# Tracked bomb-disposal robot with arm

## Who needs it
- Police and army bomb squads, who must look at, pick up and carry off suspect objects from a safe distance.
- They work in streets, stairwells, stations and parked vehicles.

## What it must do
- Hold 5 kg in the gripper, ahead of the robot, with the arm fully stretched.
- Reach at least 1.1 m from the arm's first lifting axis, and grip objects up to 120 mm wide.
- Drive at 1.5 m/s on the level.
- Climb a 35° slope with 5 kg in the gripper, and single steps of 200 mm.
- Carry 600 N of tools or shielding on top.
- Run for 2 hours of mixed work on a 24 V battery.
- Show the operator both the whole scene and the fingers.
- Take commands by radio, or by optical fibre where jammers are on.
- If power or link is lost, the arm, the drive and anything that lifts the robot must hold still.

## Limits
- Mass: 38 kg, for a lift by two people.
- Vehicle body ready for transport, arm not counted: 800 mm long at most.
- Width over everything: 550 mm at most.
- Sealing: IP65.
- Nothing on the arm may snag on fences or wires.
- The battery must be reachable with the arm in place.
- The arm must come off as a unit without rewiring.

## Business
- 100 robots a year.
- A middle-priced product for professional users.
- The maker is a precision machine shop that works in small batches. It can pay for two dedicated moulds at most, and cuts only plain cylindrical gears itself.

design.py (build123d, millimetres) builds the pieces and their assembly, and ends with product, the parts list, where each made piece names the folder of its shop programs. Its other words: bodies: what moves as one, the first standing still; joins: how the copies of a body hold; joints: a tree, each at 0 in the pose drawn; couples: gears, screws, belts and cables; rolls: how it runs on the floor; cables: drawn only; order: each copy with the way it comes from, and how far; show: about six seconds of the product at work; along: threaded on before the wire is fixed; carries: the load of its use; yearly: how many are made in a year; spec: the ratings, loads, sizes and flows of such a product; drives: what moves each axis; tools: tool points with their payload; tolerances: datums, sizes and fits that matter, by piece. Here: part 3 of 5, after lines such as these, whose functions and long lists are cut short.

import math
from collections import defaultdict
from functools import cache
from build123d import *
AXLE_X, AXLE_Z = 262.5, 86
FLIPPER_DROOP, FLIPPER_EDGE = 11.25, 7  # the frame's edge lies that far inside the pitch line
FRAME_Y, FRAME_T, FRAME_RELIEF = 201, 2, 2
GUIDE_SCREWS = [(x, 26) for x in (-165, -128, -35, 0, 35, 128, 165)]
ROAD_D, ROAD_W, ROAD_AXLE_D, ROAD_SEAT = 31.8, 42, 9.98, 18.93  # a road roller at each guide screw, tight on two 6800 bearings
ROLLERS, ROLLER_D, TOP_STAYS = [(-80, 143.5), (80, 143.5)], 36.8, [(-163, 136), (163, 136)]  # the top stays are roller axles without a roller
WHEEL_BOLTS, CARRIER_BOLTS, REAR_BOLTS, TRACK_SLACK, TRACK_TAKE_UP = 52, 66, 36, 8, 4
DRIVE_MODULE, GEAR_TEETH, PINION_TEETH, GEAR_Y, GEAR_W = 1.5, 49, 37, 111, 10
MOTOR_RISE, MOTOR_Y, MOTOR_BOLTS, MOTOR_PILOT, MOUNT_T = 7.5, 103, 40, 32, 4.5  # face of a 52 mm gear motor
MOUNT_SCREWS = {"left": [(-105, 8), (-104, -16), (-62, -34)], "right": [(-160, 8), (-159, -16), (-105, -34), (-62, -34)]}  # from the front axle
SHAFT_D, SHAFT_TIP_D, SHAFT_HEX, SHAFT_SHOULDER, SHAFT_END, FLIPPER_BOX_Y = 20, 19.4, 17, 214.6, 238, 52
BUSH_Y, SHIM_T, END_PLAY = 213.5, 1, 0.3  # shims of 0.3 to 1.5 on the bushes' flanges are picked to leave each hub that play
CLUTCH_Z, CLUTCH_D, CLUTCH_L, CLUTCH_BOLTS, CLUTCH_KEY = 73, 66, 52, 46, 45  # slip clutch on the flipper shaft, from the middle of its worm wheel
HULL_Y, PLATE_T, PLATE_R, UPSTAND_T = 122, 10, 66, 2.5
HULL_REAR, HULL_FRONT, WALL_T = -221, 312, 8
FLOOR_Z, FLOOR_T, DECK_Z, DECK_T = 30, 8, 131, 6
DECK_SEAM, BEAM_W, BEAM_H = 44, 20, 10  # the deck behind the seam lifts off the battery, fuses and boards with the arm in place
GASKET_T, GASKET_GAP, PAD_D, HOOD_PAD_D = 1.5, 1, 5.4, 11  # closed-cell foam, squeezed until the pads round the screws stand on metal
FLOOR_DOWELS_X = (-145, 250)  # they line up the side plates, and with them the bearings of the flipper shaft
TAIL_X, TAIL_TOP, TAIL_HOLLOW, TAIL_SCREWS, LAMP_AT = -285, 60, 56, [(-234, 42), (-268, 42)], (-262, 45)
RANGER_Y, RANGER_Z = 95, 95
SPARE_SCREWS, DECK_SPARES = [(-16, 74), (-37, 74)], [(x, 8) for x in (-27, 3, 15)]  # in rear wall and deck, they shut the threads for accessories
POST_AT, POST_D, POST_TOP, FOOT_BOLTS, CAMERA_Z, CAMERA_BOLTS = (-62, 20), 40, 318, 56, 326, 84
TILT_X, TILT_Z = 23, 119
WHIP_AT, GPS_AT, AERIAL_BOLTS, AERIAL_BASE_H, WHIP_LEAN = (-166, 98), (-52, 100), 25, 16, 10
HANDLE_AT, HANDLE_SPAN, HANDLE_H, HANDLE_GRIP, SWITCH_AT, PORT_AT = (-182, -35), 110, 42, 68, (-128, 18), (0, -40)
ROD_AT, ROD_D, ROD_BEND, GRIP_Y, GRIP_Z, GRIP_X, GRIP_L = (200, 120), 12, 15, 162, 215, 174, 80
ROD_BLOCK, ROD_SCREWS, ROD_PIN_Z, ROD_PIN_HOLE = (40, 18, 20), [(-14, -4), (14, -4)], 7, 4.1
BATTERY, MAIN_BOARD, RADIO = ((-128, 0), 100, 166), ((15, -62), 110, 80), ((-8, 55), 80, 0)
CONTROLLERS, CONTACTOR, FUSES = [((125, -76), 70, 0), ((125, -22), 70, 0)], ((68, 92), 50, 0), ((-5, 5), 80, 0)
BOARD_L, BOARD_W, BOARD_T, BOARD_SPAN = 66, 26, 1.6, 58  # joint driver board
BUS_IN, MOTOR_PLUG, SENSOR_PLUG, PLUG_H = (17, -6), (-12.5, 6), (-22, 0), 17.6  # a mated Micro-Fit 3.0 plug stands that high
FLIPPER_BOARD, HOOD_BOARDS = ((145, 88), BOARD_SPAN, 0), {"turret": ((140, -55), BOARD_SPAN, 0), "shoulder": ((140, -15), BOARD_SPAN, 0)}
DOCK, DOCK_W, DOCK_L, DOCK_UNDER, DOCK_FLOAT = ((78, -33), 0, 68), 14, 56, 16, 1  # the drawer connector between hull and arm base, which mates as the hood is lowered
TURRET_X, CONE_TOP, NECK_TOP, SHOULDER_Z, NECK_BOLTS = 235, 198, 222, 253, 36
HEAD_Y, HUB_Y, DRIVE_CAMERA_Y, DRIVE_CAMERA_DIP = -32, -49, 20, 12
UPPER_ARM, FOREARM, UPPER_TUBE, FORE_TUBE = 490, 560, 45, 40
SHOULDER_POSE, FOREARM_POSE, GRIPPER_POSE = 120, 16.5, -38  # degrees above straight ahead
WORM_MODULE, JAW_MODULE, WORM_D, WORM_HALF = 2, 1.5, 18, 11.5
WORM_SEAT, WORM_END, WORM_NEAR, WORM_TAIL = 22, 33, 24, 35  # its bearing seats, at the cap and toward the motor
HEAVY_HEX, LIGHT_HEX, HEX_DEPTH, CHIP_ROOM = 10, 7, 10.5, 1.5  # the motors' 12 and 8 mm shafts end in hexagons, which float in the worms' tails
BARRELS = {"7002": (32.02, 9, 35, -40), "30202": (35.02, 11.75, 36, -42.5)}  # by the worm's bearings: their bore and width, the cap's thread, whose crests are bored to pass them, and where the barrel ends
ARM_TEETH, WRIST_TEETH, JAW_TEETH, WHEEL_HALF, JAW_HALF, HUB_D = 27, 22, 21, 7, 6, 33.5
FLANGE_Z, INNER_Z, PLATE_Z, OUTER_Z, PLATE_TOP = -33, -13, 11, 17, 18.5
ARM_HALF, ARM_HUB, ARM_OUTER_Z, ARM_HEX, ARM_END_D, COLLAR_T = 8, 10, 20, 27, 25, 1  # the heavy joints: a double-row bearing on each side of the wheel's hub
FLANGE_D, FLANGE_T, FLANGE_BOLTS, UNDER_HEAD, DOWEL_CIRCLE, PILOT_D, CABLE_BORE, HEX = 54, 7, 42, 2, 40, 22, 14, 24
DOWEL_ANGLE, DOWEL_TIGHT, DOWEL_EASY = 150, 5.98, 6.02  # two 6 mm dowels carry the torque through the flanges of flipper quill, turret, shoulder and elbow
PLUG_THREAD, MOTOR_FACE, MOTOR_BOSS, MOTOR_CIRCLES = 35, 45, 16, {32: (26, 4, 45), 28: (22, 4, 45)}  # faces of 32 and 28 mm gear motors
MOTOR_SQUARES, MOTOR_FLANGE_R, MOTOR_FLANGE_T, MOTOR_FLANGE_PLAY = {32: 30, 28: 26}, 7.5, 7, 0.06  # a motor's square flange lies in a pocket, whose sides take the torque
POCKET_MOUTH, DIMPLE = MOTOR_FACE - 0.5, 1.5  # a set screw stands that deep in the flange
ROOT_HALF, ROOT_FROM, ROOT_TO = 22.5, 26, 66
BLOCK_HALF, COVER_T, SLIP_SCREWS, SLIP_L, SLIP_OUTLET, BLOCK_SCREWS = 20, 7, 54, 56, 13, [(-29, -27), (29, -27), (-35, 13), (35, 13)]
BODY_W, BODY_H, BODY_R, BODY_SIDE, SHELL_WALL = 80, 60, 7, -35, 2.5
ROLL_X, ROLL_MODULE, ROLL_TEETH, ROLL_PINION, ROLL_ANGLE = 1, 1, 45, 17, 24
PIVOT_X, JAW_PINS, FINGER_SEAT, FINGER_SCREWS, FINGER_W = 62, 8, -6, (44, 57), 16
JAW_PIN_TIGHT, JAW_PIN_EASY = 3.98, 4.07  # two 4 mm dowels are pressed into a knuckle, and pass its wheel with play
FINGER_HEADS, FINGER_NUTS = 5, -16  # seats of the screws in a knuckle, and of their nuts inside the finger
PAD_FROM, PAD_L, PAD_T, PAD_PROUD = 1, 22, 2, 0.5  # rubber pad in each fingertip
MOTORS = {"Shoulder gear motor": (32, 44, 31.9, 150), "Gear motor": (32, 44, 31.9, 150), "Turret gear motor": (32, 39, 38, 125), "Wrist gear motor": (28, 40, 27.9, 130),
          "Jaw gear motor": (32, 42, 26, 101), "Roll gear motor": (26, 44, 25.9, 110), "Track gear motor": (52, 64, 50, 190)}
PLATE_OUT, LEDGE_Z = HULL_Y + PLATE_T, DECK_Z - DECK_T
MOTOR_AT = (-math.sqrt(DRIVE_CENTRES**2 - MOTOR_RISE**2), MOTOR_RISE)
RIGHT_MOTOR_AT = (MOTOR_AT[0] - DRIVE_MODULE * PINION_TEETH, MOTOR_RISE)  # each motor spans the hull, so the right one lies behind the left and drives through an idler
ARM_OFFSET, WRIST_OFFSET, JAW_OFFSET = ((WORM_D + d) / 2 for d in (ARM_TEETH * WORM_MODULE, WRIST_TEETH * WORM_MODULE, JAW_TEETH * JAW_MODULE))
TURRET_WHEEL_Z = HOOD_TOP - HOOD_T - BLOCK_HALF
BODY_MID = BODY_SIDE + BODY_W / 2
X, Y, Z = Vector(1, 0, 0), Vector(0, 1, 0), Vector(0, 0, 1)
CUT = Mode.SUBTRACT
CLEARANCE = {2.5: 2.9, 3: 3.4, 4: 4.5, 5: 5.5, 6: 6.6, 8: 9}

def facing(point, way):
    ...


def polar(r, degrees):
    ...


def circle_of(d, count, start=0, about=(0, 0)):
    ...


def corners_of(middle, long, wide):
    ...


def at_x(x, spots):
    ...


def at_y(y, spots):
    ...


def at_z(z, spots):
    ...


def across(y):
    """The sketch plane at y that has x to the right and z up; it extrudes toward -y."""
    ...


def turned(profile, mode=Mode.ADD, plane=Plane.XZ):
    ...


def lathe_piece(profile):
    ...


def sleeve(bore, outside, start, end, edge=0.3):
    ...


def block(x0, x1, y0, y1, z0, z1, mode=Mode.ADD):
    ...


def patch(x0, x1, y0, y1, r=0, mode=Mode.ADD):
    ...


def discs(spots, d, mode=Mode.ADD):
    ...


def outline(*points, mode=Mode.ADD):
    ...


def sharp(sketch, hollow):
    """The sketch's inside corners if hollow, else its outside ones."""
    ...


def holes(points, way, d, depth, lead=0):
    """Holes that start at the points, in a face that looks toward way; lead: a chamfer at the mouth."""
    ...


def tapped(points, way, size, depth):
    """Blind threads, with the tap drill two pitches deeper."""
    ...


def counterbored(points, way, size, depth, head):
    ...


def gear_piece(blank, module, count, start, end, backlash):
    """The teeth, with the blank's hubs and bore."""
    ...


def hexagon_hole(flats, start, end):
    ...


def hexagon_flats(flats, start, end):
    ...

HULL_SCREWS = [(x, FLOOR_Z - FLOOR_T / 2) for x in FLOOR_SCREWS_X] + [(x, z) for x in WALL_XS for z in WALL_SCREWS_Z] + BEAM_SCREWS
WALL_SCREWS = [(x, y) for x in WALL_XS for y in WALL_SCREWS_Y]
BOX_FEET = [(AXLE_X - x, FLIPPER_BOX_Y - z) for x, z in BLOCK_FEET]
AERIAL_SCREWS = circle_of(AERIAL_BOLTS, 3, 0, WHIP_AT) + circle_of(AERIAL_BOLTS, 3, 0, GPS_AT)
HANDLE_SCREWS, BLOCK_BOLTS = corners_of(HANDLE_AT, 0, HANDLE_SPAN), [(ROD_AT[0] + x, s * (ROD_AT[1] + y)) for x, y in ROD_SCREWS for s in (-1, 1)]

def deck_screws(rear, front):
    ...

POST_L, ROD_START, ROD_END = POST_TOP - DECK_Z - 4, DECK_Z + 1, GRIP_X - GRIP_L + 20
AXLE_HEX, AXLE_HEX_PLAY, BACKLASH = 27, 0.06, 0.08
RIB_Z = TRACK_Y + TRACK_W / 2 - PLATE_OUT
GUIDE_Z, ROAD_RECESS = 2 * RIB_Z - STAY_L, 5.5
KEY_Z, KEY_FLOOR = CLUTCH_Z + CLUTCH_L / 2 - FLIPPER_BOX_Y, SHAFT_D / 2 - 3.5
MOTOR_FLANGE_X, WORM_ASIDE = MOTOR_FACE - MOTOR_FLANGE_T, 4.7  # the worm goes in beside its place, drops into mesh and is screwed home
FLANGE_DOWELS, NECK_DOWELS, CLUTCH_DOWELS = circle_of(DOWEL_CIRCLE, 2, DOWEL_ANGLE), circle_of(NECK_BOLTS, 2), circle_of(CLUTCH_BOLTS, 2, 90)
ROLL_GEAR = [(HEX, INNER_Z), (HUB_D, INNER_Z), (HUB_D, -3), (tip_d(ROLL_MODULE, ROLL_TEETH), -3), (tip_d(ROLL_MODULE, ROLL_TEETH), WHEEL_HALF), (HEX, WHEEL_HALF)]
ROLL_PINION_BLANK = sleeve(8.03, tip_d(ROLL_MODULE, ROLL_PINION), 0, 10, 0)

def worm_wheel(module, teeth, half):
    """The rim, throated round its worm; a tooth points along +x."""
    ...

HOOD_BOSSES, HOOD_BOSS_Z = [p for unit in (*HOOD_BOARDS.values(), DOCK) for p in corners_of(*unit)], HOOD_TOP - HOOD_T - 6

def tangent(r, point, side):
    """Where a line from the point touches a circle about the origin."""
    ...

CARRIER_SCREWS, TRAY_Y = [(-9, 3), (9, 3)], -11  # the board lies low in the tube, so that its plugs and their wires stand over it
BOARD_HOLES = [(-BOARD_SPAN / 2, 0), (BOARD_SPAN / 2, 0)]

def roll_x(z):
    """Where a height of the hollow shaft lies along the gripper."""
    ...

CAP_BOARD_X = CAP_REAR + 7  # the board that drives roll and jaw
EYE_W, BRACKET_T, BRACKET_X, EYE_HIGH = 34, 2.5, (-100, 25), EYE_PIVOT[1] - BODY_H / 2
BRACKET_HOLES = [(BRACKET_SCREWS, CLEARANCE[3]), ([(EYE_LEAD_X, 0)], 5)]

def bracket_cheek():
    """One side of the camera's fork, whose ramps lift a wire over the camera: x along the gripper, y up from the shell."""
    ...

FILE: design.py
def make_camera_bracket():
    """A bent fork on the gripper's shell, z up from it."""
    half = EYE_W / 2
    with BuildPart() as bracket:
        with BuildSketch(Plane.YZ.offset(BRACKET_X[0])):
            patch(-half - BRACKET_T, half + BRACKET_T, 0, 60, 2 * BRACKET_T)
            patch(-half, half, BRACKET_T, 70, BRACKET_T, CUT)
        extrude(amount=BRACKET_X[1] - BRACKET_X[0])
        extrude(Plane.XZ * bracket_cheek(), EYE_W, both=True, mode=Mode.INTERSECT)
        for spots, d in BRACKET_HOLES:
            holes(at_z(BRACKET_T, spots), Z, d, BRACKET_T)
    return bracket.part


HEAD_BASE, KNUCKLE_HALF, CHEEK_HALF, THRUST_SEAT = roll_x(FLANGE_Z), 11.8, 18, 16.03


def make_gripper_head():
    """Two cheeks on a round base; the bridge between them takes the jaw worm's thrust."""
    back, bridge = HEAD_BASE + 10, PIVOT_X + 17.5
    with BuildPart() as head:
        with BuildSketch(across(CHEEK_HALF)) as cheek:
            patch(back, 2 * PIVOT_X - back, -41, 41, 15)
            patch(PIVOT_X, bridge + 11, -10, 10, 4)
            fillet(sharp(cheek.sketch_local, True), 5.2)
        extrude(amount=2 * CHEEK_HALF)
        with BuildSketch():
            patch(back, bridge, -KNUCKLE_HALF - 0.2, KNUCKLE_HALF + 0.2, 5.2)
        extrude(amount=50, both=True, mode=CUT)
        for s in (-1, 1):
            block(PIVOT_X, 100, -KNUCKLE_HALF - 0.2, KNUCKLE_HALF + 0.2, s * 10, s * 50, CUT)
        with BuildSketch(Plane.YZ.offset(HEAD_BASE)):
            Circle(26)
        extrude(amount=back - HEAD_BASE)
        for s in (-1, 1):  # the gap runs out over the base, so that its round corners leave no feather edge
            block(HEAD_BASE, PIVOT_X, -KNUCKLE_HALF - 0.2, KNUCKLE_HALF + 0.2, s * 23, s * 50, CUT)
        holes([(HEAD_BASE, 0, 0)], -X, PILOT_D, back + 6 - HEAD_BASE, 0.5)
        holes([(bridge - 1, 0, 0)], -X, THRUST_SEAT, 5.5)
        tapped(at_x(HEAD_BASE, circle_of(FLANGE_BOLTS, 6, 0)), -X, 5, 9.3)
        holes([(PIVOT_X, CHEEK_HALF, s * JAW_OFFSET) for s in (-1, 1)], Y, DOWEL_TIGHT, 2 * CHEEK_HALF)
    return head.part


def make_jaw_wheel():
    """Clear of the pivot: two pins hold it in its knuckle, which turns on the pivot."""
    with BuildPart() as wheel:
        worm_wheel(JAW_MODULE, JAW_TEETH, JAW_HALF)
        holes([(0, 0, JAW_HALF)], Z, 6.3, 2 * JAW_HALF)
        holes(at_z(JAW_HALF, circle_of(2 * JAW_PINS, 2)), Z, JAW_PIN_EASY, 2 * JAW_HALF)
    return wheel.part


def make_knuckle():
    """About its pivot: x toward the finger, y away from the other one."""
    with BuildPart() as knuckle:
        with BuildSketch() as side:
            Circle(12.5)
            outline((0, -10), (36, -10), (36, FINGER_SEAT), (65, FINGER_SEAT), (65, 9), tangent(12.5, (65, 9), 1))
            fillet(sharp(side.sketch_local, True), 3.2)
        extrude(amount=KNUCKLE_HALF, both=True)
        with BuildSketch(Plane.XZ):  # room for the wheel
            patch(-20, 22, -6.1, 6.1, 4.2)
        extrude(amount=20, both=True, mode=CUT)
        holes([(0, 0, KNUCKLE_HALF)], Z, 6.03, 2 * KNUCKLE_HALF)
        holes(at_z(KNUCKLE_HALF, circle_of(2 * JAW_PINS, 2)), Z, JAW_PIN_TIGHT, 2 * KNUCKLE_HALF)
        counterbored([(x, 11, 0) for x in FINGER_SCREWS], Y, 4, 11 - FINGER_SEAT, 11 - FINGER_HEADS)
    return knuckle.part


FINGER_TIP, FINGER_CROOK = Vector(206, -16), Vector(176, -14)
PAD_SEAT = Plane(origin=FINGER_TIP, x_dir=FINGER_CROOK - FINGER_TIP, z_dir=Z.cross(FINGER_CROOK - FINGER_TIP)).offset(PAD_PROUD - PAD_T).location


def make_finger_pad():
    """x back from the fingertip; it is glued into a seat that runs out at the tip."""
    with BuildPart() as pad:
        block(PAD_FROM, PAD_FROM + PAD_L, -FINGER_W / 2, FINGER_W / 2, 0, PAD_T)
    return pad.part


def make_finger():
    """In the knuckle's coordinates."""
    with BuildPart() as finger:
        with BuildSketch():
            with BuildLine():
                back = [(39.5, FINGER_SEAT), (86, FINGER_SEAT), (115, 10), (147, 10), (180, -4), (206, -9)]
                palm = [FINGER_TIP, FINGER_CROOK, (145, 0), (118, 0), (89, FINGER_NUTS), (39.5, FINGER_NUTS)]
                FilletPolyline(*back, radius=30)
                FilletPolyline(*palm, radius=28)
                Line(back[-1], palm[0])
                Line(palm[-1], back[0])
            make_face()
        extrude(amount=FINGER_W / 2, both=True)
        with BuildSketch(Plane(PAD_SEAT * Plane.XZ.location)):
            patch(-10, PAD_FROM + PAD_L + 4, 0, 12, 3.2)
        extrude(amount=FINGER_W, both=True, mode=CUT)
        holes([(x, FINGER_SEAT, 0) for x in FINGER_SCREWS], Y, 4.1, FINGER_SEAT - FINGER_NUTS)
    return finger.part


def make_roll_gear():
    with BuildPart() as gear:
        gear_piece(ROLL_GEAR, ROLL_MODULE, ROLL_TEETH, -3, WHEEL_HALF, BACKLASH)
        hexagon_hole(HEX, INNER_Z, WHEEL_HALF)
    return gear.part


def make_roll_pinion():
    with BuildPart() as pinion:
        gear_piece(ROLL_PINION_BLANK, ROLL_MODULE, ROLL_PINION, 0, 10, BACKLASH)
        block(0, 5, -1, 1, 0, 10, CUT)  # keyway to DIN 6885
    return pinion.part


# ======== Bought parts, to their catalogue sizes
@cache
def make_screw(standard, size, length):
    edge = 0.12 * size
    shank = [(0, -length), (size, -length, edge)]
    if standard == "ISO4762":
        d, top, key = {2.5: 4.5, 3: 5.5, 4: 7, 5: 8.5}[size], size, {2.5: 2, 3: 2.5, 4: 3, 5: 4}[size]
        head = [(size, 0), (d, 0), (d, top, 0.1 * size), (0, top)]
    elif standard == "ISO7380":
        d, top, key = {3: (5.7, 1.65, 2), 4: (7.6, 2.2, 2.5), 5: (9.5, 2.75, 3), 6: (10.5, 3.3, 4), 8: (14, 4.4, 5)}[size]
        head = [(size, 0), (d, 0), (d, 0.15 * top), (0.85 * d, 0.6 * top), (0.5 * d, top), (0, top)]
    elif standard == "ISO10642":
        top, key, head = 0, {3: 2, 4: 2.5, 5: 3}[size], [(size, -0.62 * size), (2.24 * size, 0), (0, 0)]
    elif standard == "TAPPING":
        top, key, head = 1.8, 1.5, [(size, 0), (4.2, 0), (4.2, 1.8, 0.7), (0, 1.8)]
    else:
        top, key, head = 0, size / 2, [(size, 0), (0, 0)]
    with BuildPart() as screw:
        turned(shank + head)
        hexagon_hole(key, top - 0.4 * size, top)
    return screw.part


def make_grommet(hole, wall, length, barb=0.5):
    """A rubber sleeve, pushed in up to its rim; its barb opens behind the wall."""
    bore, tip = hole - 2 * wall, [(hole - 0.6, -length - 1.5), (hole + 2 * barb, -length)] if barb else []
    return lathe_piece([(bore, -length - 1.5 * bool(barb)), *tip, (hole + 0.2, -length), (hole + 0.2, 0), (hole + 2.5, 0), (hole + 2.5, 1.2, 0.4), (bore, 1.2, 0.4)])


BEARINGS = {"3806": (30, 42, 10), "6200": (10, 30, 9), "6800": (10, 19, 5), "6804": (20, 32, 7), "6806": (30, 42, 7), "6900": (10, 22, 6), "6906": (30, 47, 9), "7002": (15, 32, 9)}


def make_ring(number, outer):
    bore, outside, width = BEARINGS[number]
    split = bore + 0.32 * (outside - bore)
    return lathe_piece([(split + 0.5, 0), (outside, 0, 0.3), (outside, width, 0.3), (split + 0.5, width)] if outer else [(bore, 0, 0.3), (split, 0), (split, width), (bore, width, 0.3)])


def make_taper_ring(outer):
    """30202: the cup, or the cone with its rollers, whose back face is z = 0."""
    return lathe_piece([(31, 1.75), (35, 1.75, 0.3), (35, 11.75, 0.6), (27, 11.75)] if outer else [(15, 0, 0.6), (23, 0), (23, 1.75), (30.6, 1.75), (26.9, 11), (15, 11, 0.3)])


def make_turret_ring(outer):
    race = [(52.5, 10), (52.5, 7.7), (57.9, 5), (52.5, 2.3), (52.5, 0)] if outer else [(51.5, 0), (51.5, 2.3), (52, 2.3), (57.4, 5), (52, 7.7), (51.5, 7.7), (51.5, 10)]
    return lathe_piece(race + ([(65, 0, 0.5), (65, 10, 0.5)] if outer else [(40, 10, 0.5), (40, 0, 0.5)]))


def make_thrust_washer(housing):
    return lathe_piece(sleeve(8.2, 16, 3.2, 5, 0.1) if housing else sleeve(8, 15.6, 0, 3.2, 0.1))


def make_seal(shaft, outside, width):
    return lathe_piece([(shaft + 2, 0), (outside, 0), (outside, width, 0.4), (outside - 2, width), (outside - 2, 1.2), (shaft + 2.6, 1.2), (shaft + 2.6, width - 1), (shaft + 1, width - 1), (shaft, width - 2)])


def make_o_ring(bore, cord=1.5):
    with BuildPart() as ring:
        Torus((bore + cord) / 2, cord / 2)
    return ring.part


def make_shaft_circlip(groove, thick, wide, lug, lug_wide, gap):
    """DIN 471, as it sits in its groove."""
    r, ear = groove / 2, (gap + lug_wide) / 2
    with BuildPart() as clip:
        with BuildSketch() as flat:
            discs([(0, 0.2 * wide)], groove + 1.6 * wide)
            for s in (-1, 1):
                patch(s * gap / 2, s * (gap / 2 + lug_wide), -0.6 * r, -1.6 * r - lug)
            Circle(r + lug, mode=Mode.INTERSECT)
            Circle(r, mode=CUT)
            patch(-gap / 2, gap / 2, -groove, 0, mode=CUT)
            fillet(flat.vertices(), 0.15 * wide)
            discs([(s * ear, -math.sqrt((r + lug - lug_wide / 2) ** 2 - ear**2)) for s in (-1, 1)], lug_wide / 2, CUT)
        extrude(amount=thick)
    return clip.part


def make_bore_circlip(groove=49.5, thick=1.75, wide=4.4, lug=6.4, hole=2.5, gap=7.3):
    """DIN 472, as it sits in its groove."""
    r, reach, ear = groove / 2, groove / 2 - lug + hole, gap / 2 + hole
    turn = math.asin(ear / reach)
    with BuildPart() as clip:
        with BuildSketch() as flat:
            Circle(r + wide)
            discs([(0, -0.2 * wide)], groove - 1.6 * wide, CUT)
            with Locations(Rot(0, 0, math.degrees(turn))):
                patch(-hole - gap / 2, hole, -r - lug, lug - r)
            mirror(about=Plane.YZ)
            Circle(r, mode=Mode.INTERSECT)
            patch(-gap / 2, gap / 2, -groove, 0, mode=CUT)
            fillet(flat.vertices(), 0.2 * wide)
            discs([(s * ear, -reach * math.cos(turn)) for s in (-1, 1)], hole, CUT)
        extrude(amount=thick)
    return clip.part


def make_flanged_bush(bore, outside, length, flange, thick):
    return lathe_piece([(bore, -length), (outside, -length, 0.4), (outside, 0), (flange, 0), (flange, thick), (bore, thick)])


def make_jaw_bush():
    with BuildPart() as bush:
        turned([(12, 0, 0.2), (13.56, 0), (14, 0.6), (14, 11.4), (13.56, 12), (12, 12, 0.2)])
        block(-0.106, 0.106, -8, 0, 0, 12, CUT)  # its butt joint
    return bush.part

def make_shim():
    return lathe_piece(sleeve(SHAFT_D + 0.1, 28, 0, SHIM_T, 0))


def make_nut(size, flats, high):
    with BuildPart() as nut:
        turned([(size, 0), (1.2 * flats, 0, 0.12 * flats), (1.2 * flats, high, 0.12 * flats), (size, high)])
        hexagon_flats(flats, 0, high)
    return nut.part


def make_dowel(d, length):
    return lathe_piece([(0, 0), (d, 0, 0.4), (d, length, 0.4), (0, length)])


def make_key(size=6, length=20):
    with BuildPart() as key:
        with BuildSketch():
            SlotOverall(length, size)
        extrude(amount=size)
    return key.part


def make_gear_motor(kind, pilot, shaft, bolts, size, rear=False):
    """Planetary head, then the can of motor, brake and encoder; the shaft stands out along +z from the face."""
    d, head, can, length = MOTORS[kind]
    with BuildPart() as case:
        turned([(0, -length), (can, -length, 1), (can, -head), (d, -head), (d, 0, 0.4), (pilot - 0.04, 0), (pilot - 0.04, 2.5), (shaft + 0.1, 2.5), (shaft + 0.1, -8), (0, -8)])
        holes(at_z(0, bolts), Z, size, 7)
        if rear:
            holes(at_z(-length, CARRIER_SCREWS), -Z, 3, 5)
    return case.part


def make_slip_clutch():
    """Its hub is keyed to the shaft; disc springs press its plates on those of the flange at z = 0."""
    with BuildPart() as clutch:
        turned([(SHAFT_D + 0.03, 0, 0.5), (CLUTCH_D, 0, 1), (CLUTCH_D, 30, 1), (54, 30), (54, 44, 1), (36, 44), (36, CLUTCH_L, 1), (SHAFT_D + 0.03, CLUTCH_L, 0.5)])
        block(-3.01, 3.01, -SHAFT_D / 2 - 2.8, SHAFT_D / 2 + 2.8, 0, CLUTCH_L, CUT)  # keyways to DIN 6885
        holes(at_z(0, circle_of(CLUTCH_BOLTS, 6)), -Z, 5, 10)
        holes(at_z(0, CLUTCH_DOWELS), -Z, DOWEL_TIGHT, 8.5)
    return clutch.part


def make_turret_nut():
    with BuildPart() as nut:
        turned([(PLUG_THREAD, -8), (52, -8, 0.5), (52, -2.3), (44, 0), (PLUG_THREAD, 0)])
        with PolarLocations(26, 4):
            Box(4, 5, 20, mode=CUT)
    return nut.part


def make_plug(pins):
    """A Micro-Fit 3.0 header with its plug and latch."""
    with BuildPart() as plug:
        block(-0.75 * pins - 1.8, 0.75 * pins + 1.8, -3.7, 3.7, 0, 9.9)
        block(-0.75 * pins - 0.4, 0.75 * pins + 0.4, -3.4, 3.4, 0, PLUG_H)
        block(-1.7, 1.7, -6.9, 0, 6, PLUG_H - 1)
    return plug.part


def make_hexagon_shaft(d, flats):
    start = MOTOR_FACE - WORM_TAIL - 0.5
    with BuildPart() as shaft:
        turned([(0, -7.9), (d, -7.9), (d, start + HEX_DEPTH, 0.8), (0, start + HEX_DEPTH)])
        hexagon_flats(flats - 0.08, start, start + HEX_DEPTH)
    return shaft.part


def make_keyed_shaft(d, length, key, top):
    with BuildPart() as shaft:
        turned([(0, -7.9), (d, -7.9), (d, length, 0.4), (0, length)])
        block(0, top, -key / 2, key / 2, length - 10, length - 1)
    return shaft.part


def make_encoder_ring():
    return lathe_piece([(20.04, 0), (32, 0), (32, 2.5), (23.6, 2.5), (23.6, 3), (20.04, 3)])


def make_arm_encoder_ring():
    return lathe_piece(sleeve(HUB_D + 0.04, 43, 0, 2.5, 0))


def make_encoder_reader(ring):
    with BuildPart() as reader:
        block(-4, 4, -ring / 2 - 6.6, -ring / 2 - 0.6, -2.6, -1.1)
        block(-4, 4, -ring / 2 - 6.6, -ring / 2 - 2.3, -2.6, 0)
    return reader.part


def make_slip_ring(rotor):
    if rotor:
        return lathe_piece([(0, -5.9), (11.8, -5.9), (11.8, 1.5), (CABLE_BORE - 0.1, 1.5), (CABLE_BORE - 0.1, 14, 0.5), (0, 14)])
    with BuildPart() as stator:
        turned([(0, -SLIP_L), (20, -SLIP_L, 1), (20, 0), (12, 0), (12, -6), (0, -6)])
        with BuildSketch():
            SlotOverall(SLIP_SCREWS + 8, 20, rotation=90)
            discs(circle_of(SLIP_SCREWS, 2, 90), CLEARANCE[3], CUT)
            Circle(6, mode=CUT)
        extrude(amount=-2.5)
        block(-9.8, 0, -SLIP_OUTLET, -1, -16, -6.5)  # the leads leave at its side
        holes([(0, 0, 0)], Z, 32, 0.6)
    return stator.part


def dock_flange(z, thick, hole):
    with BuildSketch(Plane.XY.offset(z)) as ears:
        RectangleRounded(DOCK_W, DOCK[2] + 8, 2)
        discs(corners_of((0, 0), *DOCK[1:]), hole, CUT)
    extrude(ears.sketch, -thick)


def make_arm_socket():
    """The deck's top is z = 0. It hangs under the deck on two floating nuts, and its funnel finds the plug."""
    with BuildPart() as socket:
        with BuildSketch(Plane.XY.offset(-DOCK_UNDER)):
            RectangleRounded(DOCK_W, DOCK_L, 2)
        extrude(amount=DOCK_UNDER + 2)
        dock_flange(GASKET_GAP - DECK_T, 6, 3)
        with BuildSketch(Plane.XY.offset(2)):
            RectangleRounded(DOCK_W - 5, DOCK_L - 5, 2)
        extrude(amount=-11, mode=CUT)
        chamfer(socket.faces().sort_by(Axis.Z)[-1].inner_wires()[0].edges(), 1.5)
    return socket.part


def make_arm_plug():
    """The deck's top is z = 0; its leads leave toward +x."""
    with BuildPart() as plug:
        with BuildSketch(Plane.XY.offset(3)):
            RectangleRounded(DOCK_W, DOCK_L, 2)
        extrude(amount=HOOD_BOSS_Z - DECK_Z - 3)
        with BuildSketch(Plane.XY.offset(3)):
            RectangleRounded(DOCK_W - 5.2, DOCK_L - 5.2, 2)
        extrude(amount=-11)
        dock_flange(HOOD_BOSS_Z - DECK_Z, 2, CLEARANCE[3])
    return plug.part


def make_cased_unit(long, wide, high, span_x, span_y, size=3):
    """An electric unit with a flange that stands on z = 0."""
    with BuildPart() as unit:
        with BuildSketch():
            RectangleRounded(max(long, span_x + 10), max(wide, span_y + 10), 4)
            discs(corners_of((0, 0), span_x, span_y), CLEARANCE[size], CUT)
        extrude(amount=2 * size - 4)
        with BuildSketch():
            RectangleRounded(long, wide, 4)
        extrude(amount=high)
    return unit.part


def make_panel_part(thread, head, high, deep):
    """A lamp, switch or ranger that screws into a panel whose face is z = 0."""
    return lathe_piece([(0, -deep), (thread, -deep, 0.5), (thread, 0), (head, 0), (head, high, -min(high, head / 2) / 2), (0, high)])


def make_port_panel():
    with BuildPart() as panel:
        with BuildSketch():
            RectangleRounded(46, 50, 4)
        extrude(amount=4)
        with BuildSketch():
            RectangleRounded(35.8, 39.8, 3)
        extrude(amount=-22)
    return panel.part


def make_bow_handle():
    with BuildPart() as handle:
        with BuildLine() as path:
            FilletPolyline(*[(0, s * HANDLE_SPAN / 2, z) for s, z in ((-1, 0), (-1, HANDLE_H), (1, HANDLE_H), (1, 0))], radius=20)
        with BuildSketch():
            discs([(0, -HANDLE_SPAN / 2)], 16)
        sweep(path=path.line)
        with BuildSketch(across(0)):  # ribbed grip between the bends
            discs([(0, HANDLE_H)], 19)
            discs(circle_of(20, 12, 15, (0, HANDLE_H)), 2, CUT)
        extrude(amount=HANDLE_GRIP / 2, both=True)
        holes(at_z(0, corners_of((0, 0), 0, HANDLE_SPAN)), -Z, 6, 14)
    return handle.part


def make_whip_aerial():
    with BuildPart() as whip:
        turned([(0, -10), (12, -10, 0.5), (12, 0), (16, 0), (16, 14, 2), (0, 14)])
        leaning = Plane(origin=(0, 0, 10), x_dir=Y, z_dir=Vector(*polar(1, WHIP_LEAN)).X * X - Z * math.sin(math.radians(WHIP_LEAN)))
        turned([(0, 0), (13, 0), (13, 185), (9, 215), (11, 252, 1), (0, 252)], plane=leaning)
    return whip.part


def make_gps_aerial():
    return lathe_piece([(0, -10), (12, -10, 0.5), (12, 0), (14, 0), (14, 6), (11, 8), (11, 165), (6, 190), (6, 204), (12, 212), (42, 212), (40, 234, -7), (0, 234)])


def make_drive_camera():
    """It looks along +x; z is outward from the turret."""
    with BuildPart() as camera:
        with BuildSketch():
            RectangleRounded(50, 50, 3)
            discs(circle_of(40, 2, 90), CLEARANCE[4], CUT)
        extrude(amount=27)
        holes([(25, 0, 13.5)], X, 18, 2)
    return camera.part


def make_wrist_camera():
    """About its pivot; it looks along +x."""
    with BuildPart() as camera:
        block(-9, 33, -EYE_W / 2, EYE_W / 2, -12, 16)
        chamfer(camera.edges(), 1)
        holes([(33, 0, 2)], X, 20, 2)
        for s in (-1, 1):
            holes([Y * s * EYE_W / 2], Y * s, 3, 6)
    return camera.part


PAN_Z, YOKE_GAP = 24, 29


def make_pan_tilt_base():
    with BuildPart() as base:
        turned([(0, 0), (106, 0), (106, 7, -2), (102, 9), (101, PAN_Z - 0.6, 0.5), (30, PAN_Z - 0.6), (30, PAN_Z + 12), (0, PAN_Z + 12)])
        holes(at_z(0, circle_of(CAMERA_BOLTS, 3)), -Z, 4, 10)
    return base.part


def make_pan_tilt_yoke():
    with BuildPart() as ears:
        for z, x, long, wide, r in ((54, 0, 99, 99, 49), (88, 6, 95, 93, 40), (116, 13, 91, 86, 27), (TILT_Z + 26, 19, 86, 82, 19)):
            with BuildSketch(Plane.XY.offset(z)):
                with Locations((x, 0)):
                    RectangleRounded(long, wide, r)
        loft()
        with BuildSketch(Plane.XZ) as side:
            with BuildLine():
                Spline((-47, 54), (-29, 75), (-12, 107), (TILT_X - 21, TILT_Z + 10))
                ThreePointArc((TILT_X - 21, TILT_Z + 10), (TILT_X + 6, TILT_Z + 22.5), (TILT_X + 21, TILT_Z - 10))
                Spline((TILT_X + 21, TILT_Z - 10), (33, 90), (33, 71), (44, 54))
                Line((44, 54), (-47, 54))
            make_face()
        extrude(amount=60, both=True, mode=Mode.INTERSECT)
        block(-60, 80, -YOKE_GAP, YOKE_GAP, 50, 200, CUT)
    with BuildPart() as yoke:
        turned([(0, PAN_Z + 12.1), (30.1, PAN_Z + 12.1), (30.1, PAN_Z), (101, PAN_Z, 0.5), (100, 63, -6), (57, 66), (0, 66)])
        add(ears.part)
        for s in (-1, 1):
            turned([(0, 38), (42, 38), (42, 45.5, -3), (0, 47)], plane=Plane(origin=(TILT_X, 0, TILT_Z), x_dir=X, z_dir=Z * -s))
            holes([(TILT_X, s * YOKE_GAP, TILT_Z)], Y * -s, 16.1, 8.1)
            holes([(6, s * 51, 42), (6, s * 51, 90)], Y * s, 5, 9)  # screw wells
            turned(sleeve(29, 30, 44.5, 52, 0), CUT, Plane(origin=(6, 0, 68), x_dir=X, z_dir=Z * -s))  # seam of a round cover
    return yoke.part


def make_pan_tilt_head():
    """About its tilt axis; it looks along +x."""
    with BuildPart() as head:
        for x, wide, high, r, z in ((-43, 43, 28, 9, 2), (-37, 52, 41, 12, 1), (-14, 56, 50, 17, 0), (11, 56, 55, 24, 0), (32, 56, 57, 27, 0)):
            with BuildSketch(Plane.YZ.offset(x)):
                with Locations((0, z)):
                    RectangleRounded(wide, high, r)
        loft(ruled=True)
        for y in range(-18, 19, 6):  # cooling slots
            block(-50, -39, y - 1, y + 1, -25, 13, CUT)
        Cylinder(8, 2 * YOKE_GAP + 16, rotation=(90, 0, 0))
    return head.part


def make_pan_tilt_bezel():
    with BuildPart() as bezel:
        turned([(0, 32), (56, 32), (57.5, 36), (56, 44, -3), (46, 44), (44, 41), (0, 41)], plane=Plane(origin=(0, 0, 0), x_dir=Z, z_dir=Y))
        with BuildSketch(across(7)):  # fin over the lens
            outline((32, 28.6), (34, 27), (37, 27), (37, 31), (18, 31.5), (-8, 26.6), (-8, 25.7), (11, 27.6))
        extrude(amount=14)
    return bezel.part


# ======== Where each copy stands, what it is joined to, and the order of assembly
PLACES, BODIES, SCREWS = defaultdict(list), defaultdict(list, chassis=[]), {}
JOINS, JOINTS, COUPLES, DRIVES, ORDER, CABLES, WHEELS = [], [], [], [], [], [], []
WORLD = Location()


def frame(origin, x_dir, z_dir):
    return Plane(origin=origin, x_dir=x_dir, z_dir=z_dir).location


def spot(place, point=(0, 0, 0)):
    return (place * Pos(point)).position


def way(place, direction):
    return spot(place, direction) - spot(place)


def listed(vector):
    return [round(v, 4) for v in vector]


def raised(degrees):
    x, z = polar(1, degrees)
    return Vector(x, 0, z)


def turn_to(place, direction):
    return math.degrees(math.atan2(way(place, Y).dot(direction), way(place, X).dot(direction)))


def meshing(toward, teeth, pinion_teeth):
    """The angle at which a pinion, lying toward that angle from its gear, has a gap at the gear's tooth."""
    return toward + 180 + (180 + toward * teeth) / pinion_teeth


def put(piece, body, place=WORLD, on=None, by="press"):
    PLACES[piece].append(place)
    name = f"{piece}-{len(PLACES[piece])}"
    BODIES[body].append(name)
    if on:
        JOINS.append([name, on, by])
    return name


def sealed(copy, *others):
    JOINS.extend([copy, other, "glue"] for other in others)
    return copy


def step(copies, direction=None, travel=80, **more):
    return {"put": [copies] if isinstance(copies, str) else list(copies), **({"from": listed(direction), "travel": travel} if direction else {}), **more}


def aside(name, first, *steps):
    ORDER.append({"group": name, "steps": [step(first), *steps]})
    return "@" + name


def screws(kind, size, length, body, place, points, direction):
    standard = {"Cap": "ISO4762", "Button": "ISO7380", "Countersunk": "ISO10642", "Set": "ISO4026", "Tapping": "TAPPING"}[kind]
    piece = f"{kind} screw {'M' * (kind != 'Tapping')}{size}x{length}"
    SCREWS[piece] = (standard, size, length)
    return step([put(piece, body, place * facing(p, direction)) for p in points], way(place, direction), length + 6)


def bearing(number, place, inner_body, shaft, outer_body, housing):
    """Its seats are k6 on the shaft and N7 in the housing; the shaft's is drawn at nominal size"""
    return [put(f"Bearing {number} inner", inner_body, place, shaft), put(f"Bearing {number} outer", outer_body, place, housing)]


def hinge(name, on, moves, at, axis, travel=None, **more):
    JOINTS.append({"name": name, "type": "hinge", "on": on, "moves": moves, "at": listed(at), "axis": listed(axis), **({"range": travel} if travel else {}), **more})


def drive(joint, motor, rated, peak, speed, brake=True, **more):
    """Every gear motor has a spring brake, which holds its peak torque when the power goes."""
    DRIVES.append({"joint": joint, "by": motor, "rated": rated, "peak": peak, "speed": speed, "brake": brake, **more})


def face_bolts(kind):
    return circle_of(*MOTOR_CIRCLES[MOTORS[kind][0]])


def dowels(piece, body, place, points, holder):
    return step([put(piece, body, place * Pos(p), holder) for p in points], way(place, Z), 30)


def gear_motor(kind, body, rotor, face, turn):
    return [put(kind, body, face), put(kind + " shaft", rotor, face * Rot(0, 0, turn))]


def driver_board(name, body, place, kind="Button", size=3, length=6):
    """The plugs' latches face the middle of the board."""
    board = put("Driver board", body, place)
    plugs = [put(piece, body, place * Pos(*at, BOARD_T) * Rot(0, 0, turn), board, "solder") for piece, at, turn in (("Bus plug", BUS_IN, 180), ("Motor plug", MOTOR_PLUG, 0))]
    return [step(aside(name + " driver", board, step(plugs, way(place, Z), 30)), way(place, Z), 30), screws(kind, size, length, body, place, at_z(BOARD_T, BOARD_HOLES), Z)]


def worm_drive(joint, kind, body, housing, place, teeth, wheel_turn, bearings="7002", closure="Barrel plug", carried=False):
    """Worm, bearings and motor of one joint; place has z along the joint's axis and x toward the motor. One bearing goes in before the wheel, the rest after it."""
    rotor, turn, out, offset = joint + " worm", teeth * (wheel_turn - 90), way(place, X), (WORM_D + teeth * WORM_MODULE) / 2
    axis = place * frame((0, offset, 0), -Y, X)
    screw, seat = put("Wrist worm" if joint == "wrist" else "Worm", rotor, axis * Rot(0, 0, turn)), axis * Pos(0, 0, MOTOR_FLANGE_X)
    motor = gear_motor(kind, body, rotor, axis * Pos(0, 0, MOTOR_FACE) * Rot(180, 0, 0), -turn)
    steps = [step(motor, out), screws("Cap", 3, 10, body, seat, at_z(3.2, face_bolts(kind)), -Z)]
    if carried:
        tray = axis * Pos(0, 0, MOTOR_FACE + MOTORS[kind][3]) * Rot(0, 0, 180)
        steps += [step(put("Board carrier", body, tray), out), screws("Cap", 3, 6, body, tray, at_z(3, CARRIER_SCREWS), Z),
                  *driver_board(joint, body, tray * frame((0, TRAY_Y, 6 + BOARD_L / 2), Z, Y), "Tapping", 2.2, 6.5)]
    unit = aside(joint + " motor", put("Wrist motor flange" if joint == "wrist" else "Motor flange", body, seat), *steps)
    near, far = (bearing(bearings, axis * at, rotor, None, body, None) for at in (Pos(0, 0, WORM_NEAR), Rot(180, 0, 0) * Pos(0, 0, WORM_SEAT)))
    JOINS.extend([ring, holder, "glue"] for ring, holder in ((near[0], screw), (near[1], housing), (far[0], screw)))  # retaining compound; the far outer ring slides, to take the preload
    cap = put(closure, body, axis * Rot(180, 0, 0) * Pos(0, 0, WORM_SEAT + BARRELS[bearings][1]))
    hinge(rotor, body, rotor, spot(axis), out)
    path = [listed(move) for move in (out * (WORM_NEAR - WORM_TAIL - 0.3), way(place, Y) * WORM_ASIDE, out * -80)]
    length, floor = 6 if closure == "Barrel plug" else 10, (MOTOR_SQUARES[MOTORS[kind][0]] - MOTOR_FLANGE_PLAY) / 2 - DIMPLE
    fitting = [step(screw, path=path, lead=round(math.pi * WORM_MODULE, 4), at=listed(spot(axis))), step(far, -out), step(cap, -out, 30)]
    return motor, screw, step(near, -out, 100), fitting, [step(unit, out), screws("Set", 4, length, body, seat, [(0, -floor - length, MOTOR_FLANGE_T / 2)], -Y)]


def geared(joint, wheel, screw, ratio):
    COUPLES.append({"follows": joint + " worm", "drive": joint, "ratio": ratio, "between": [screw, wheel]})


def encoder(place, body, shaft, fixed, holder, turn=0):
    return put("Encoder ring", body, place * Pos(0, 0, WHEEL_HALF), shaft, "glue"), put("Encoder reader", fixed, place * Pos(0, 0, PLATE_Z) * Rot(0, 0, turn), holder, "glue")


def arm_encoder(place, body, wheel, fixed, holder, turn=0):
    return put("Arm encoder ring", body, place * Pos(0, 0, WHEEL_HALF), wheel, "glue"), put("Arm encoder reader", fixed, place * Pos(0, 0, PLATE_Z) * Rot(0, 0, turn), holder, "glue")


def sleeved_bearing(name, number, place, inner_body, outer_body, housing, piece="Bearing sleeve"):
    """The sleeve is pressed into the bearing, and slides over the shaft's end."""
    bush = put(piece, inner_body, place)
    return aside(name + " bearing", bush, step(bearing(number, place * Pos(0, 0, ARM_HUB), inner_body, bush, outer_body, housing), way(place, -Z), 30))


FLIPPER_BOX = frame((AXLE_X, FLIPPER_BOX_Y, AXLE_Z), -X, -Y)
FLIPPER_SENSOR = FLIPPER_BOX * Pos(0, 0, -BLOCK_HALF - COVER_T - PLATE_Z)  # on the shaft itself, so that it reads true after the clutch has slipped
TURRET_BOX = frame((TURRET_X, 0, TURRET_WHEEL_Z), -X, -Z)
FLIPPER_WAY = raised(-FLIPPER_DROOP)
UPPER_Y = HUB_Y + FLANGE_Z
FORE_Y = UPPER_Y + FLANGE_Z - ROOT_HALF
SHOULDER = frame((TURRET_X, UPPER_Y, SHOULDER_Z), raised(SHOULDER_POSE), -Y)
ELBOW = frame(spot(SHOULDER, X * UPPER_ARM), -raised(SHOULDER_POSE), Y)
ROOT = frame(spot(ELBOW) + Y * (FORE_Y - UPPER_Y), raised(FOREARM_POSE), Y)
WRIST = frame(spot(ROOT, (FOREARM, -WRIST_OFFSET, 0)), -raised(FOREARM_POSE), -Y)
GRIPPER = frame(spot(WRIST) - Y * (FLANGE_Z + BODY_SIDE), raised(GRIPPER_POSE), raised(GRIPPER_POSE + 90))
ROLL = GRIPPER * frame((ROLL_X, 0, 0), Y, -X)
FLOOR, DECK, CAMERA = Pos(0, 0, FLOOR_Z), Pos(0, 0, DECK_Z), Pos(*POST_AT, CAMERA_Z)
GRIPPER_BOARD = GRIPPER * frame((CAP_BOARD_X, BODY_MID, 0), -Y, X)
DRIVERS = {"flipper": FLOOR * Pos(*FLIPPER_BOARD[0]), **{name: frame((*board[0], HOOD_BOSS_Z), X, -Z) for name, board in HOOD_BOARDS.items()}}
READER_TURN, READER_LEAD_Z = 45, PLATE_Z - 1.2  # beside the notch for the cables; its lead is bonded to the plate, clear of the wheel
SIDES = (("left", 1), ("right", -1))


def outward(side, x, y, z=AXLE_Z, x_dir=X):
    return frame((x, side * y, z), x_dir, Y * side)


def on_side(side, y, spots):
    return at_y(side * y, spots)


def build_flipper_drive():
    turn = turn_to(FLIPPER_BOX, FLIPPER_WAY)
    box, turning, axle = put("Worm block", "chassis", FLIPPER_BOX), FLIPPER_BOX * Rot(0, 0, turn), frame((AXLE_X, 0, AXLE_Z), FLIPPER_WAY, -Y)
    quill, wheel, shaft = put("Flipper quill", "flippers", turning), put("Arm worm wheel", "flippers", turning), put("Flipper shaft", "flippers", axle)
    cover, under = put("Worm block cover", "chassis", FLIPPER_BOX * Pos(0, 0, -BLOCK_HALF)), FLIPPER_BOX * Rot(180, 0, 0)
    motor, screw, near, steps, last = worm_drive("flippers", "Gear motor", "chassis", box, FLIPPER_BOX, ARM_TEETH, turn)
    ring, reader = encoder(FLIPPER_SENSOR, "flippers", shaft, "chassis", cover, 90)
    face = turning * Pos(0, 0, CLUTCH_Z)
    unit = put("Slip clutch", "flippers", face)
    clutch = aside("flipper clutch", unit, dowels("Short dowel 6", "flippers", face * Rot(180, 0, 0), at_z(-7.5, CLUTCH_DOWELS), unit), step(quill, Y),
                   screws("Button", 5, 16, "flippers", turning, at_z(CLUTCH_Z - 7, circle_of(CLUTCH_BOLTS, 6)), -Z))
    spindle = aside("flipper shaft", shaft, *(step(put("Key", "flippers", axle * frame((0, s * KEY_FLOOR, KEY_Z), Z, Y * s), shaft), way(axle, Y * s), 20) for s in (-1, 1)))
    hinge("flippers", "chassis", "flippers", spot(FLIPPER_BOX), -Y)
    geared("flippers", wheel, screw, ARM_TEETH)
    drive("flippers", motor, 87, 130, 16.5)
    return aside("flipper drive", box, near, step(bearing("6906", FLIPPER_BOX * Pos(0, 0, ARM_HUB), "flippers", quill, "chassis", box), Y), step(clutch, -Y), step(wheel, Y),
                 step(sleeved_bearing("flipper", "6906", under, "flippers", "chassis", cover), Y), step(put("Circlip 25", "flippers", under * Pos(0, 0, ARM_OUTER_Z), quill, "snap"), Y, 20),
                 *steps, *last, step(cover, Y), screws("Button", 5, 45, "chassis", FLIPPER_BOX, at_z(BLOCK_HALF, BLOCK_SCREWS), Z), step(spindle, -Y, 400), step(ring, Y, 200), step(reader, Y))


def build_side(name, side):
    """A side plate with its front axle, track motor and roller axles."""
    out, wheel, rotor = Y * side, f"{name} front wheel", f"{name} pinion"
    plate = sealed(put(f"{name.title()} side plate", "chassis", outward(side, 0, HULL_Y, 0)), "Floor-1", "Front wall-1", "Rear wall-1", "Cross beam-1")
    hull, hub = outward(side, AXLE_X, HULL_Y), outward(side, AXLE_X, GEAR_Y)
    carrier, axle, gear = sealed(put("Axle carrier", "chassis", hull), plate), put("Front axle", wheel, hub), put("Axle gear", wheel, hub)
    inner, outer = (bearing("6906", hull * Pos(0, 0, z), wheel, axle, "chassis", carrier) for z in (2.5, 46.5))
    spindle = aside(f"{name} axle", axle, step(put("Shaft O-ring", wheel, hub * Pos(0, 0, 84.8)), out, 30), step(put("Flipper bush", wheel, hub * Pos(0, 0, 101), axle), out))
    housing = aside(f"{name} carrier", carrier, step(inner, out), step(put("Bearing spacer", "chassis", hull * Pos(0, 0, 11.5)), out), step(outer, out),
                    step(put("Bore circlip", "chassis", hull * Pos(0, 0, 55.5), carrier, "snap"), out), step(put("Axle seal", "chassis", hull * Pos(0, 0, 66) * Rot(180, 0, 0), carrier), out))
    first, second = (outward(side, AXLE_X + x, MOTOR_Y, AXLE_Z + z) for x, z in (MOTOR_AT, RIGHT_MOTOR_AT))
    mount, face, gears = put(f"{name.title()} motor mount", "chassis", outward(side, AXLE_X, MOTOR_Y)), first if side > 0 else second, Pos(0, 0, GEAR_Y - MOTOR_Y)
    turn, driven, joint, ratio, steps = meshing(turn_to(hub, spot(first) - spot(hub)), GEAR_TEETH, PINION_TEETH), gear, f"{name} track", -GEAR_TEETH / PINION_TEETH, []
    hinge(joint, "chassis", wheel, spot(hub), Y)
    if side < 0:
        driven, pin = put("Idler gear", "idler", first * gears * Rot(0, 0, turn)), put("Idler pin", "chassis", first * gears * Pos(0, 0, GEAR_W))
        steps = [step(aside("idler", driven, step(bearing("6200", first * gears * Pos(0, 0, 1), "chassis", pin, "idler", driven), out), step(pin, out)), out),
                 screws("Cap", 4, 12, "chassis", first, [(0, 0, 0)], -Z)]
        hinge("idler", "chassis", "idler", spot(first), Y)
        COUPLES.append({"follows": "idler", "drive": joint, "ratio": ratio, "between": [driven, gear]})
        turn, joint, ratio = turn + meshing(180 - turn, PINION_TEETH, PINION_TEETH), "idler", -1
    motor = gear_motor("Track gear motor", "chassis", rotor, face, turn)
    pinion = put("Drive pinion", rotor, face * gears * Rot(0, 0, turn), motor[1], "glue")  # keyed, and held along the shaft by retaining compound
    unit = aside(f"{name} track motor", mount, step(motor, -out), screws("Button", 5, 10, "chassis", face, at_z(MOUNT_T, circle_of(MOTOR_BOLTS, 4, 45)), Z), *steps, step(pinion, out))
    hinge(rotor, "chassis", rotor, spot(face), Y)
    COUPLES.append({"follows": rotor, "drive": joint, "ratio": ratio, "between": [pinion, driven]})
    drive(f"{name} track", motor, 13.7, 24, 1400)
    return aside(f"{name} side", plate, step(housing, out), screws("Cap", 5, 12, "chassis", hull, at_z(15, circle_of(CARRIER_BOLTS, 4, 45)), Z), step(spindle, out, 120), step(gear, -out),
                 step(put("Circlip 25", wheel, hub * Pos(0, 0, -1.2), axle, "snap"), -out, 20), step(unit, -out),
                 screws("Countersunk", 5, 20, "chassis", WORLD, on_side(side, PLATE_OUT, [(AXLE_X + x, AXLE_Z + z) for x, z in MOUNT_SCREWS[name]]), out),
                 step([put("Roller axle", "chassis", outward(side, x, PLATE_OUT, z)) for x, z in ROLLERS + TOP_STAYS], out),
                 screws("Countersunk", 4, 12, "chassis", WORLD, on_side(side, PLATE_OUT - UPSTAND_T, ROLLERS + TOP_STAYS), -out))


def fit_hull():
    gearbox = build_flipper_drive()
    sides = [build_side(*side) for side in SIDES]
    floor = put("Floor", "chassis", FLOOR)
    ORDER.extend([step(floor), *(dowels("Floor dowel", "chassis", outward(side, 0, HULL_Y - 7, FLOOR_Z - FLOOR_T / 2), [(x, 0, 0) for x in FLOOR_DOWELS_X], floor) for _, side in SIDES), step(gearbox, Z, 120)])
    for piece, ahead, x in (("Front wall", 1, HULL_FRONT - WALL_T), ("Rear wall", -1, HULL_REAR + WALL_T)):
        place = frame((x, 0, 0), Y * ahead, X * ahead)
        ORDER.extend([step(sealed(put(piece, "chassis", place), "Floor-1"), X * ahead), step([put("Ranger", "chassis", place * Pos(s * RANGER_Y, RANGER_Z, WALL_T)) for s in (-1, 1)], X * ahead)])
    ORDER.append(step(put("Lamp grommet", "chassis", facing((HULL_REAR + WALL_T, LAMP_AT[1], 51), X), "Rear wall-1"), X, 20))
    ORDER.append(screws("Button", 4, 8, "chassis", WORLD, at_x(HULL_REAR, SPARE_SCREWS), -X))
    ORDER.append(screws("Countersunk", 4, 16, "chassis", FLOOR, at_z(-FLOOR_T, WALL_SCREWS + BOX_FEET), -Z))
    for piece, unit, size, length, seat in (("Battery", BATTERY, 4, 8, 4), ("Main board", MAIN_BOARD, 3, 6, BOARD_T), ("Radio", RADIO, 3, 6, 2), ("Contactor", CONTACTOR, 3, 6, 2), ("Fuse block", FUSES, 3, 6, 2),
                                            *[("Track controller", unit, 3, 6, 2) for unit in CONTROLLERS]):
        ORDER.extend([step(put(piece, "chassis", FLOOR * Pos(*unit[0])), Z, 120), screws("Button", size, length, "chassis", FLOOR, at_z(seat, corners_of(*unit)), Z)])
    ORDER.extend(driver_board("flipper", "chassis", DRIVERS["flipper"]))
    beam = [step(put("Cross beam", "chassis", Pos(DECK_SEAM, 0, LEDGE_Z)), Z)]
    for (name, side), unit in zip(SIDES, sides):
        ORDER.extend([step(unit, Y * side, 260), *beam * (side > 0), screws("Countersunk", 4, 20, "chassis", WORLD, on_side(side, PLATE_OUT, HULL_SCREWS), Y * side)])
    tail = aside("tail", sealed(put("Tail", "chassis", frame((HULL_REAR, 0, 0), -Y, -X)), "Rear wall-1"), step(put("Lamp", "chassis", Pos(*LAMP_AT, TAIL_TOP)), Z))
    ORDER.append(step(tail, -X, 130))
    ORDER.extend(screws("Countersunk", 4, 20, "chassis", WORLD, on_side(side, PLATE_OUT, TAIL_SCREWS), Y * side) for _, side in SIDES)


def fit_deck():
    deck = put("Deck", "chassis", DECK * Pos(0, 0, -DECK_T))
    foot, plate = sealed(put("Post foot", "chassis", DECK * Pos(*POST_AT)), deck), put("Camera plate", "chassis", CAMERA)
    post = put("Camera post", "chassis", Pos(*POST_AT, POST_TOP - POST_L), foot, "glue")
    tilt = CAMERA * Pos(TILT_X, 0, TILT_Z)
    unit = [put("Pan-tilt base", "chassis", CAMERA), put("Pan-tilt yoke", "camera yoke", CAMERA), put("Pan-tilt head", "camera head", tilt), put("Pan-tilt bezel", "camera head", tilt)]
    sealed(plate, unit[0], post)
    hinge("camera pan", "chassis", "camera yoke", spot(CAMERA), Z)
    hinge("camera tilt", "camera yoke", "camera head", spot(tilt), -Y, [-15, 90])
    drive("camera pan", unit[:2], 0.8, 1.2, 60, False)
    drive("camera tilt", unit[1:3], 0.5, 0.8, 40, False)
    camera = aside("camera", plate, step(unit, Z), screws("Cap", 4, 12, "chassis", CAMERA, at_z(-6, circle_of(CAMERA_BOLTS, 3)), -Z))
    grommets = [put(piece, "chassis", DECK * facing((*at, -DECK_T), -Z), deck) for piece, at in (("Camera grommet", POST_AT), ("Aerial grommet", WHIP_AT), ("Aerial grommet", GPS_AT))]
    fitted = aside("deck", deck, step(grommets, -Z, 20), screws("Button", 3, 6, "chassis", DECK, at_z(0, DECK_SPARES), Z),
                   step(sealed(put("Bow handle", "chassis", DECK * Pos(*HANDLE_AT)), deck), Z), screws("Button", 6, 16, "chassis", DECK, at_z(-DECK_T, HANDLE_SCREWS), -Z),
                   step([put("Stop switch", "chassis", DECK * Pos(*SWITCH_AT)), put("Port panel", "chassis", DECK * Pos(*PORT_AT), deck, "glue"), foot], Z),  # glue: the panel is bedded in sealant
                   screws("Cap", 4, 10, "chassis", DECK, at_z(5, circle_of(FOOT_BOLTS, 4, 45, POST_AT)), Z),
                   step([sealed(put("Aerial base", "chassis", DECK * Pos(*at)), deck) for at in (WHIP_AT, GPS_AT)], Z), screws("Cap", 3, 16, "chassis", DECK, at_z(11, AERIAL_SCREWS), Z), step(post, Z))
    ORDER.append(step(put("Deck gasket", "chassis", Pos(0, 0, LEDGE_Z + (GASKET_GAP - GASKET_T) / 2)), Z))
    front = aside("arm deck", put("Arm deck", "chassis", DECK * Pos(0, 0, -DECK_T)), step(put("Arm socket", "chassis", DECK * Pos(*DOCK[0])), -Z, 30),
                  screws("Button", 3, 10, "chassis", DECK, at_z(0, corners_of(*DOCK)), Z))
    for cover, edges in ((front, (DECK_SEAM, HULL_FRONT)), (fitted, (HULL_REAR, DECK_SEAM))):
        ORDER.extend([step(cover, Z), screws("Button", 3, 10, "chassis", DECK, at_z(0, deck_screws(*edges)), Z)])
    ORDER.extend([step(camera, Z), *(screws("Set", 5, 8, "chassis", CAMERA, [out * (POST_D / 2 + 8) - Z * 16], out) for out in (-X, Y))])
    ORDER.append(step([put(piece, "chassis", DECK * Pos(*at, AERIAL_BASE_H)) for piece, at in (("Whip aerial", WHIP_AT), ("GPS aerial", GPS_AT))], Z, 30))


def fit_carrying_rods():
    for name, side in SIDES:
        rod = put(f"{name.title()} carrying rod", "chassis", Pos(ROD_AT[0], side * ROD_AT[1], ROD_START))
        seat = DECK * Pos(ROD_AT[0], side * ROD_AT[1]) * Rot(0, 0, 90 - 90 * side)
        base = put("Rod block", "chassis", seat)
        grip = aside(f"{name} grip", base, step(rod, Z), dowels("Rod dowel", "chassis", seat * facing((0, 0, ROD_PIN_Z), Y), [(0, 0, -9)], base),
                     step(put("Grip", "chassis", facing((GRIP_X - GRIP_L, side * GRIP_Y, GRIP_Z), X), rod, "glue"), -X))
        ORDER.extend([step(grip, Z), screws("Cap", 5, 25, "chassis", seat, at_z(ROD_BLOCK[2], ROD_SCREWS), Z)])


def corded(piece, cord, body, place):
    band = put(piece, body, place)
    moulded = aside(band.lower(), put(cord, body, place, band, "overmould"), step(band, in_place="poured"))
    return band, step(moulded, in_place="wound")  # wound: the endless belts are rolled on over their slackened wheels


def build_road_rollers(name, side):
    """The rollers on their axles, between two guides. Gives the unit, and each roller by its joint."""
    out, rollers, units = Y * side, {}, []
    inner = put("Track guide", "chassis", outward(side, 0, PLATE_OUT + GUIDE_Z, 0, X * -side))
    axles = [put("Road axle", "chassis", outward(side, x, PLATE_OUT, z)) for x, z in GUIDE_SCREWS]
    for k, ((x, z), axle) in enumerate(zip(GUIDE_SCREWS, axles), 1):
        body, middle = f"{name} road roller {k}", outward(side, x, PLATE_OUT + RIB_Z, z)
        rollers[body], steps = put("Road roller", body, middle * Pos(0, 0, -ROAD_W / 2)), []
        for end in (middle, middle * Rot(180, 0, 0)):
            rings = bearing("6800", end * Pos(0, 0, ROAD_W / 2 - ROAD_RECESS), "chassis", None, body, rollers[body])
            JOINS.append([rings[0], axle, "glue"])  # retaining compound
            steps.append(step(rings, way(end, Z), 20))
        units.append(aside(body, rollers[body], *steps))
        hinge(body, "chassis", body, spot(middle), Y)
    outer = put("Track guide", "chassis", frame((0, side * FRAME_Y, 0), X * side, -out))
    return aside(f"{name} road rollers", inner, step(axles, -out), *(step(unit, out) for unit in units), step(outer, out)), rollers
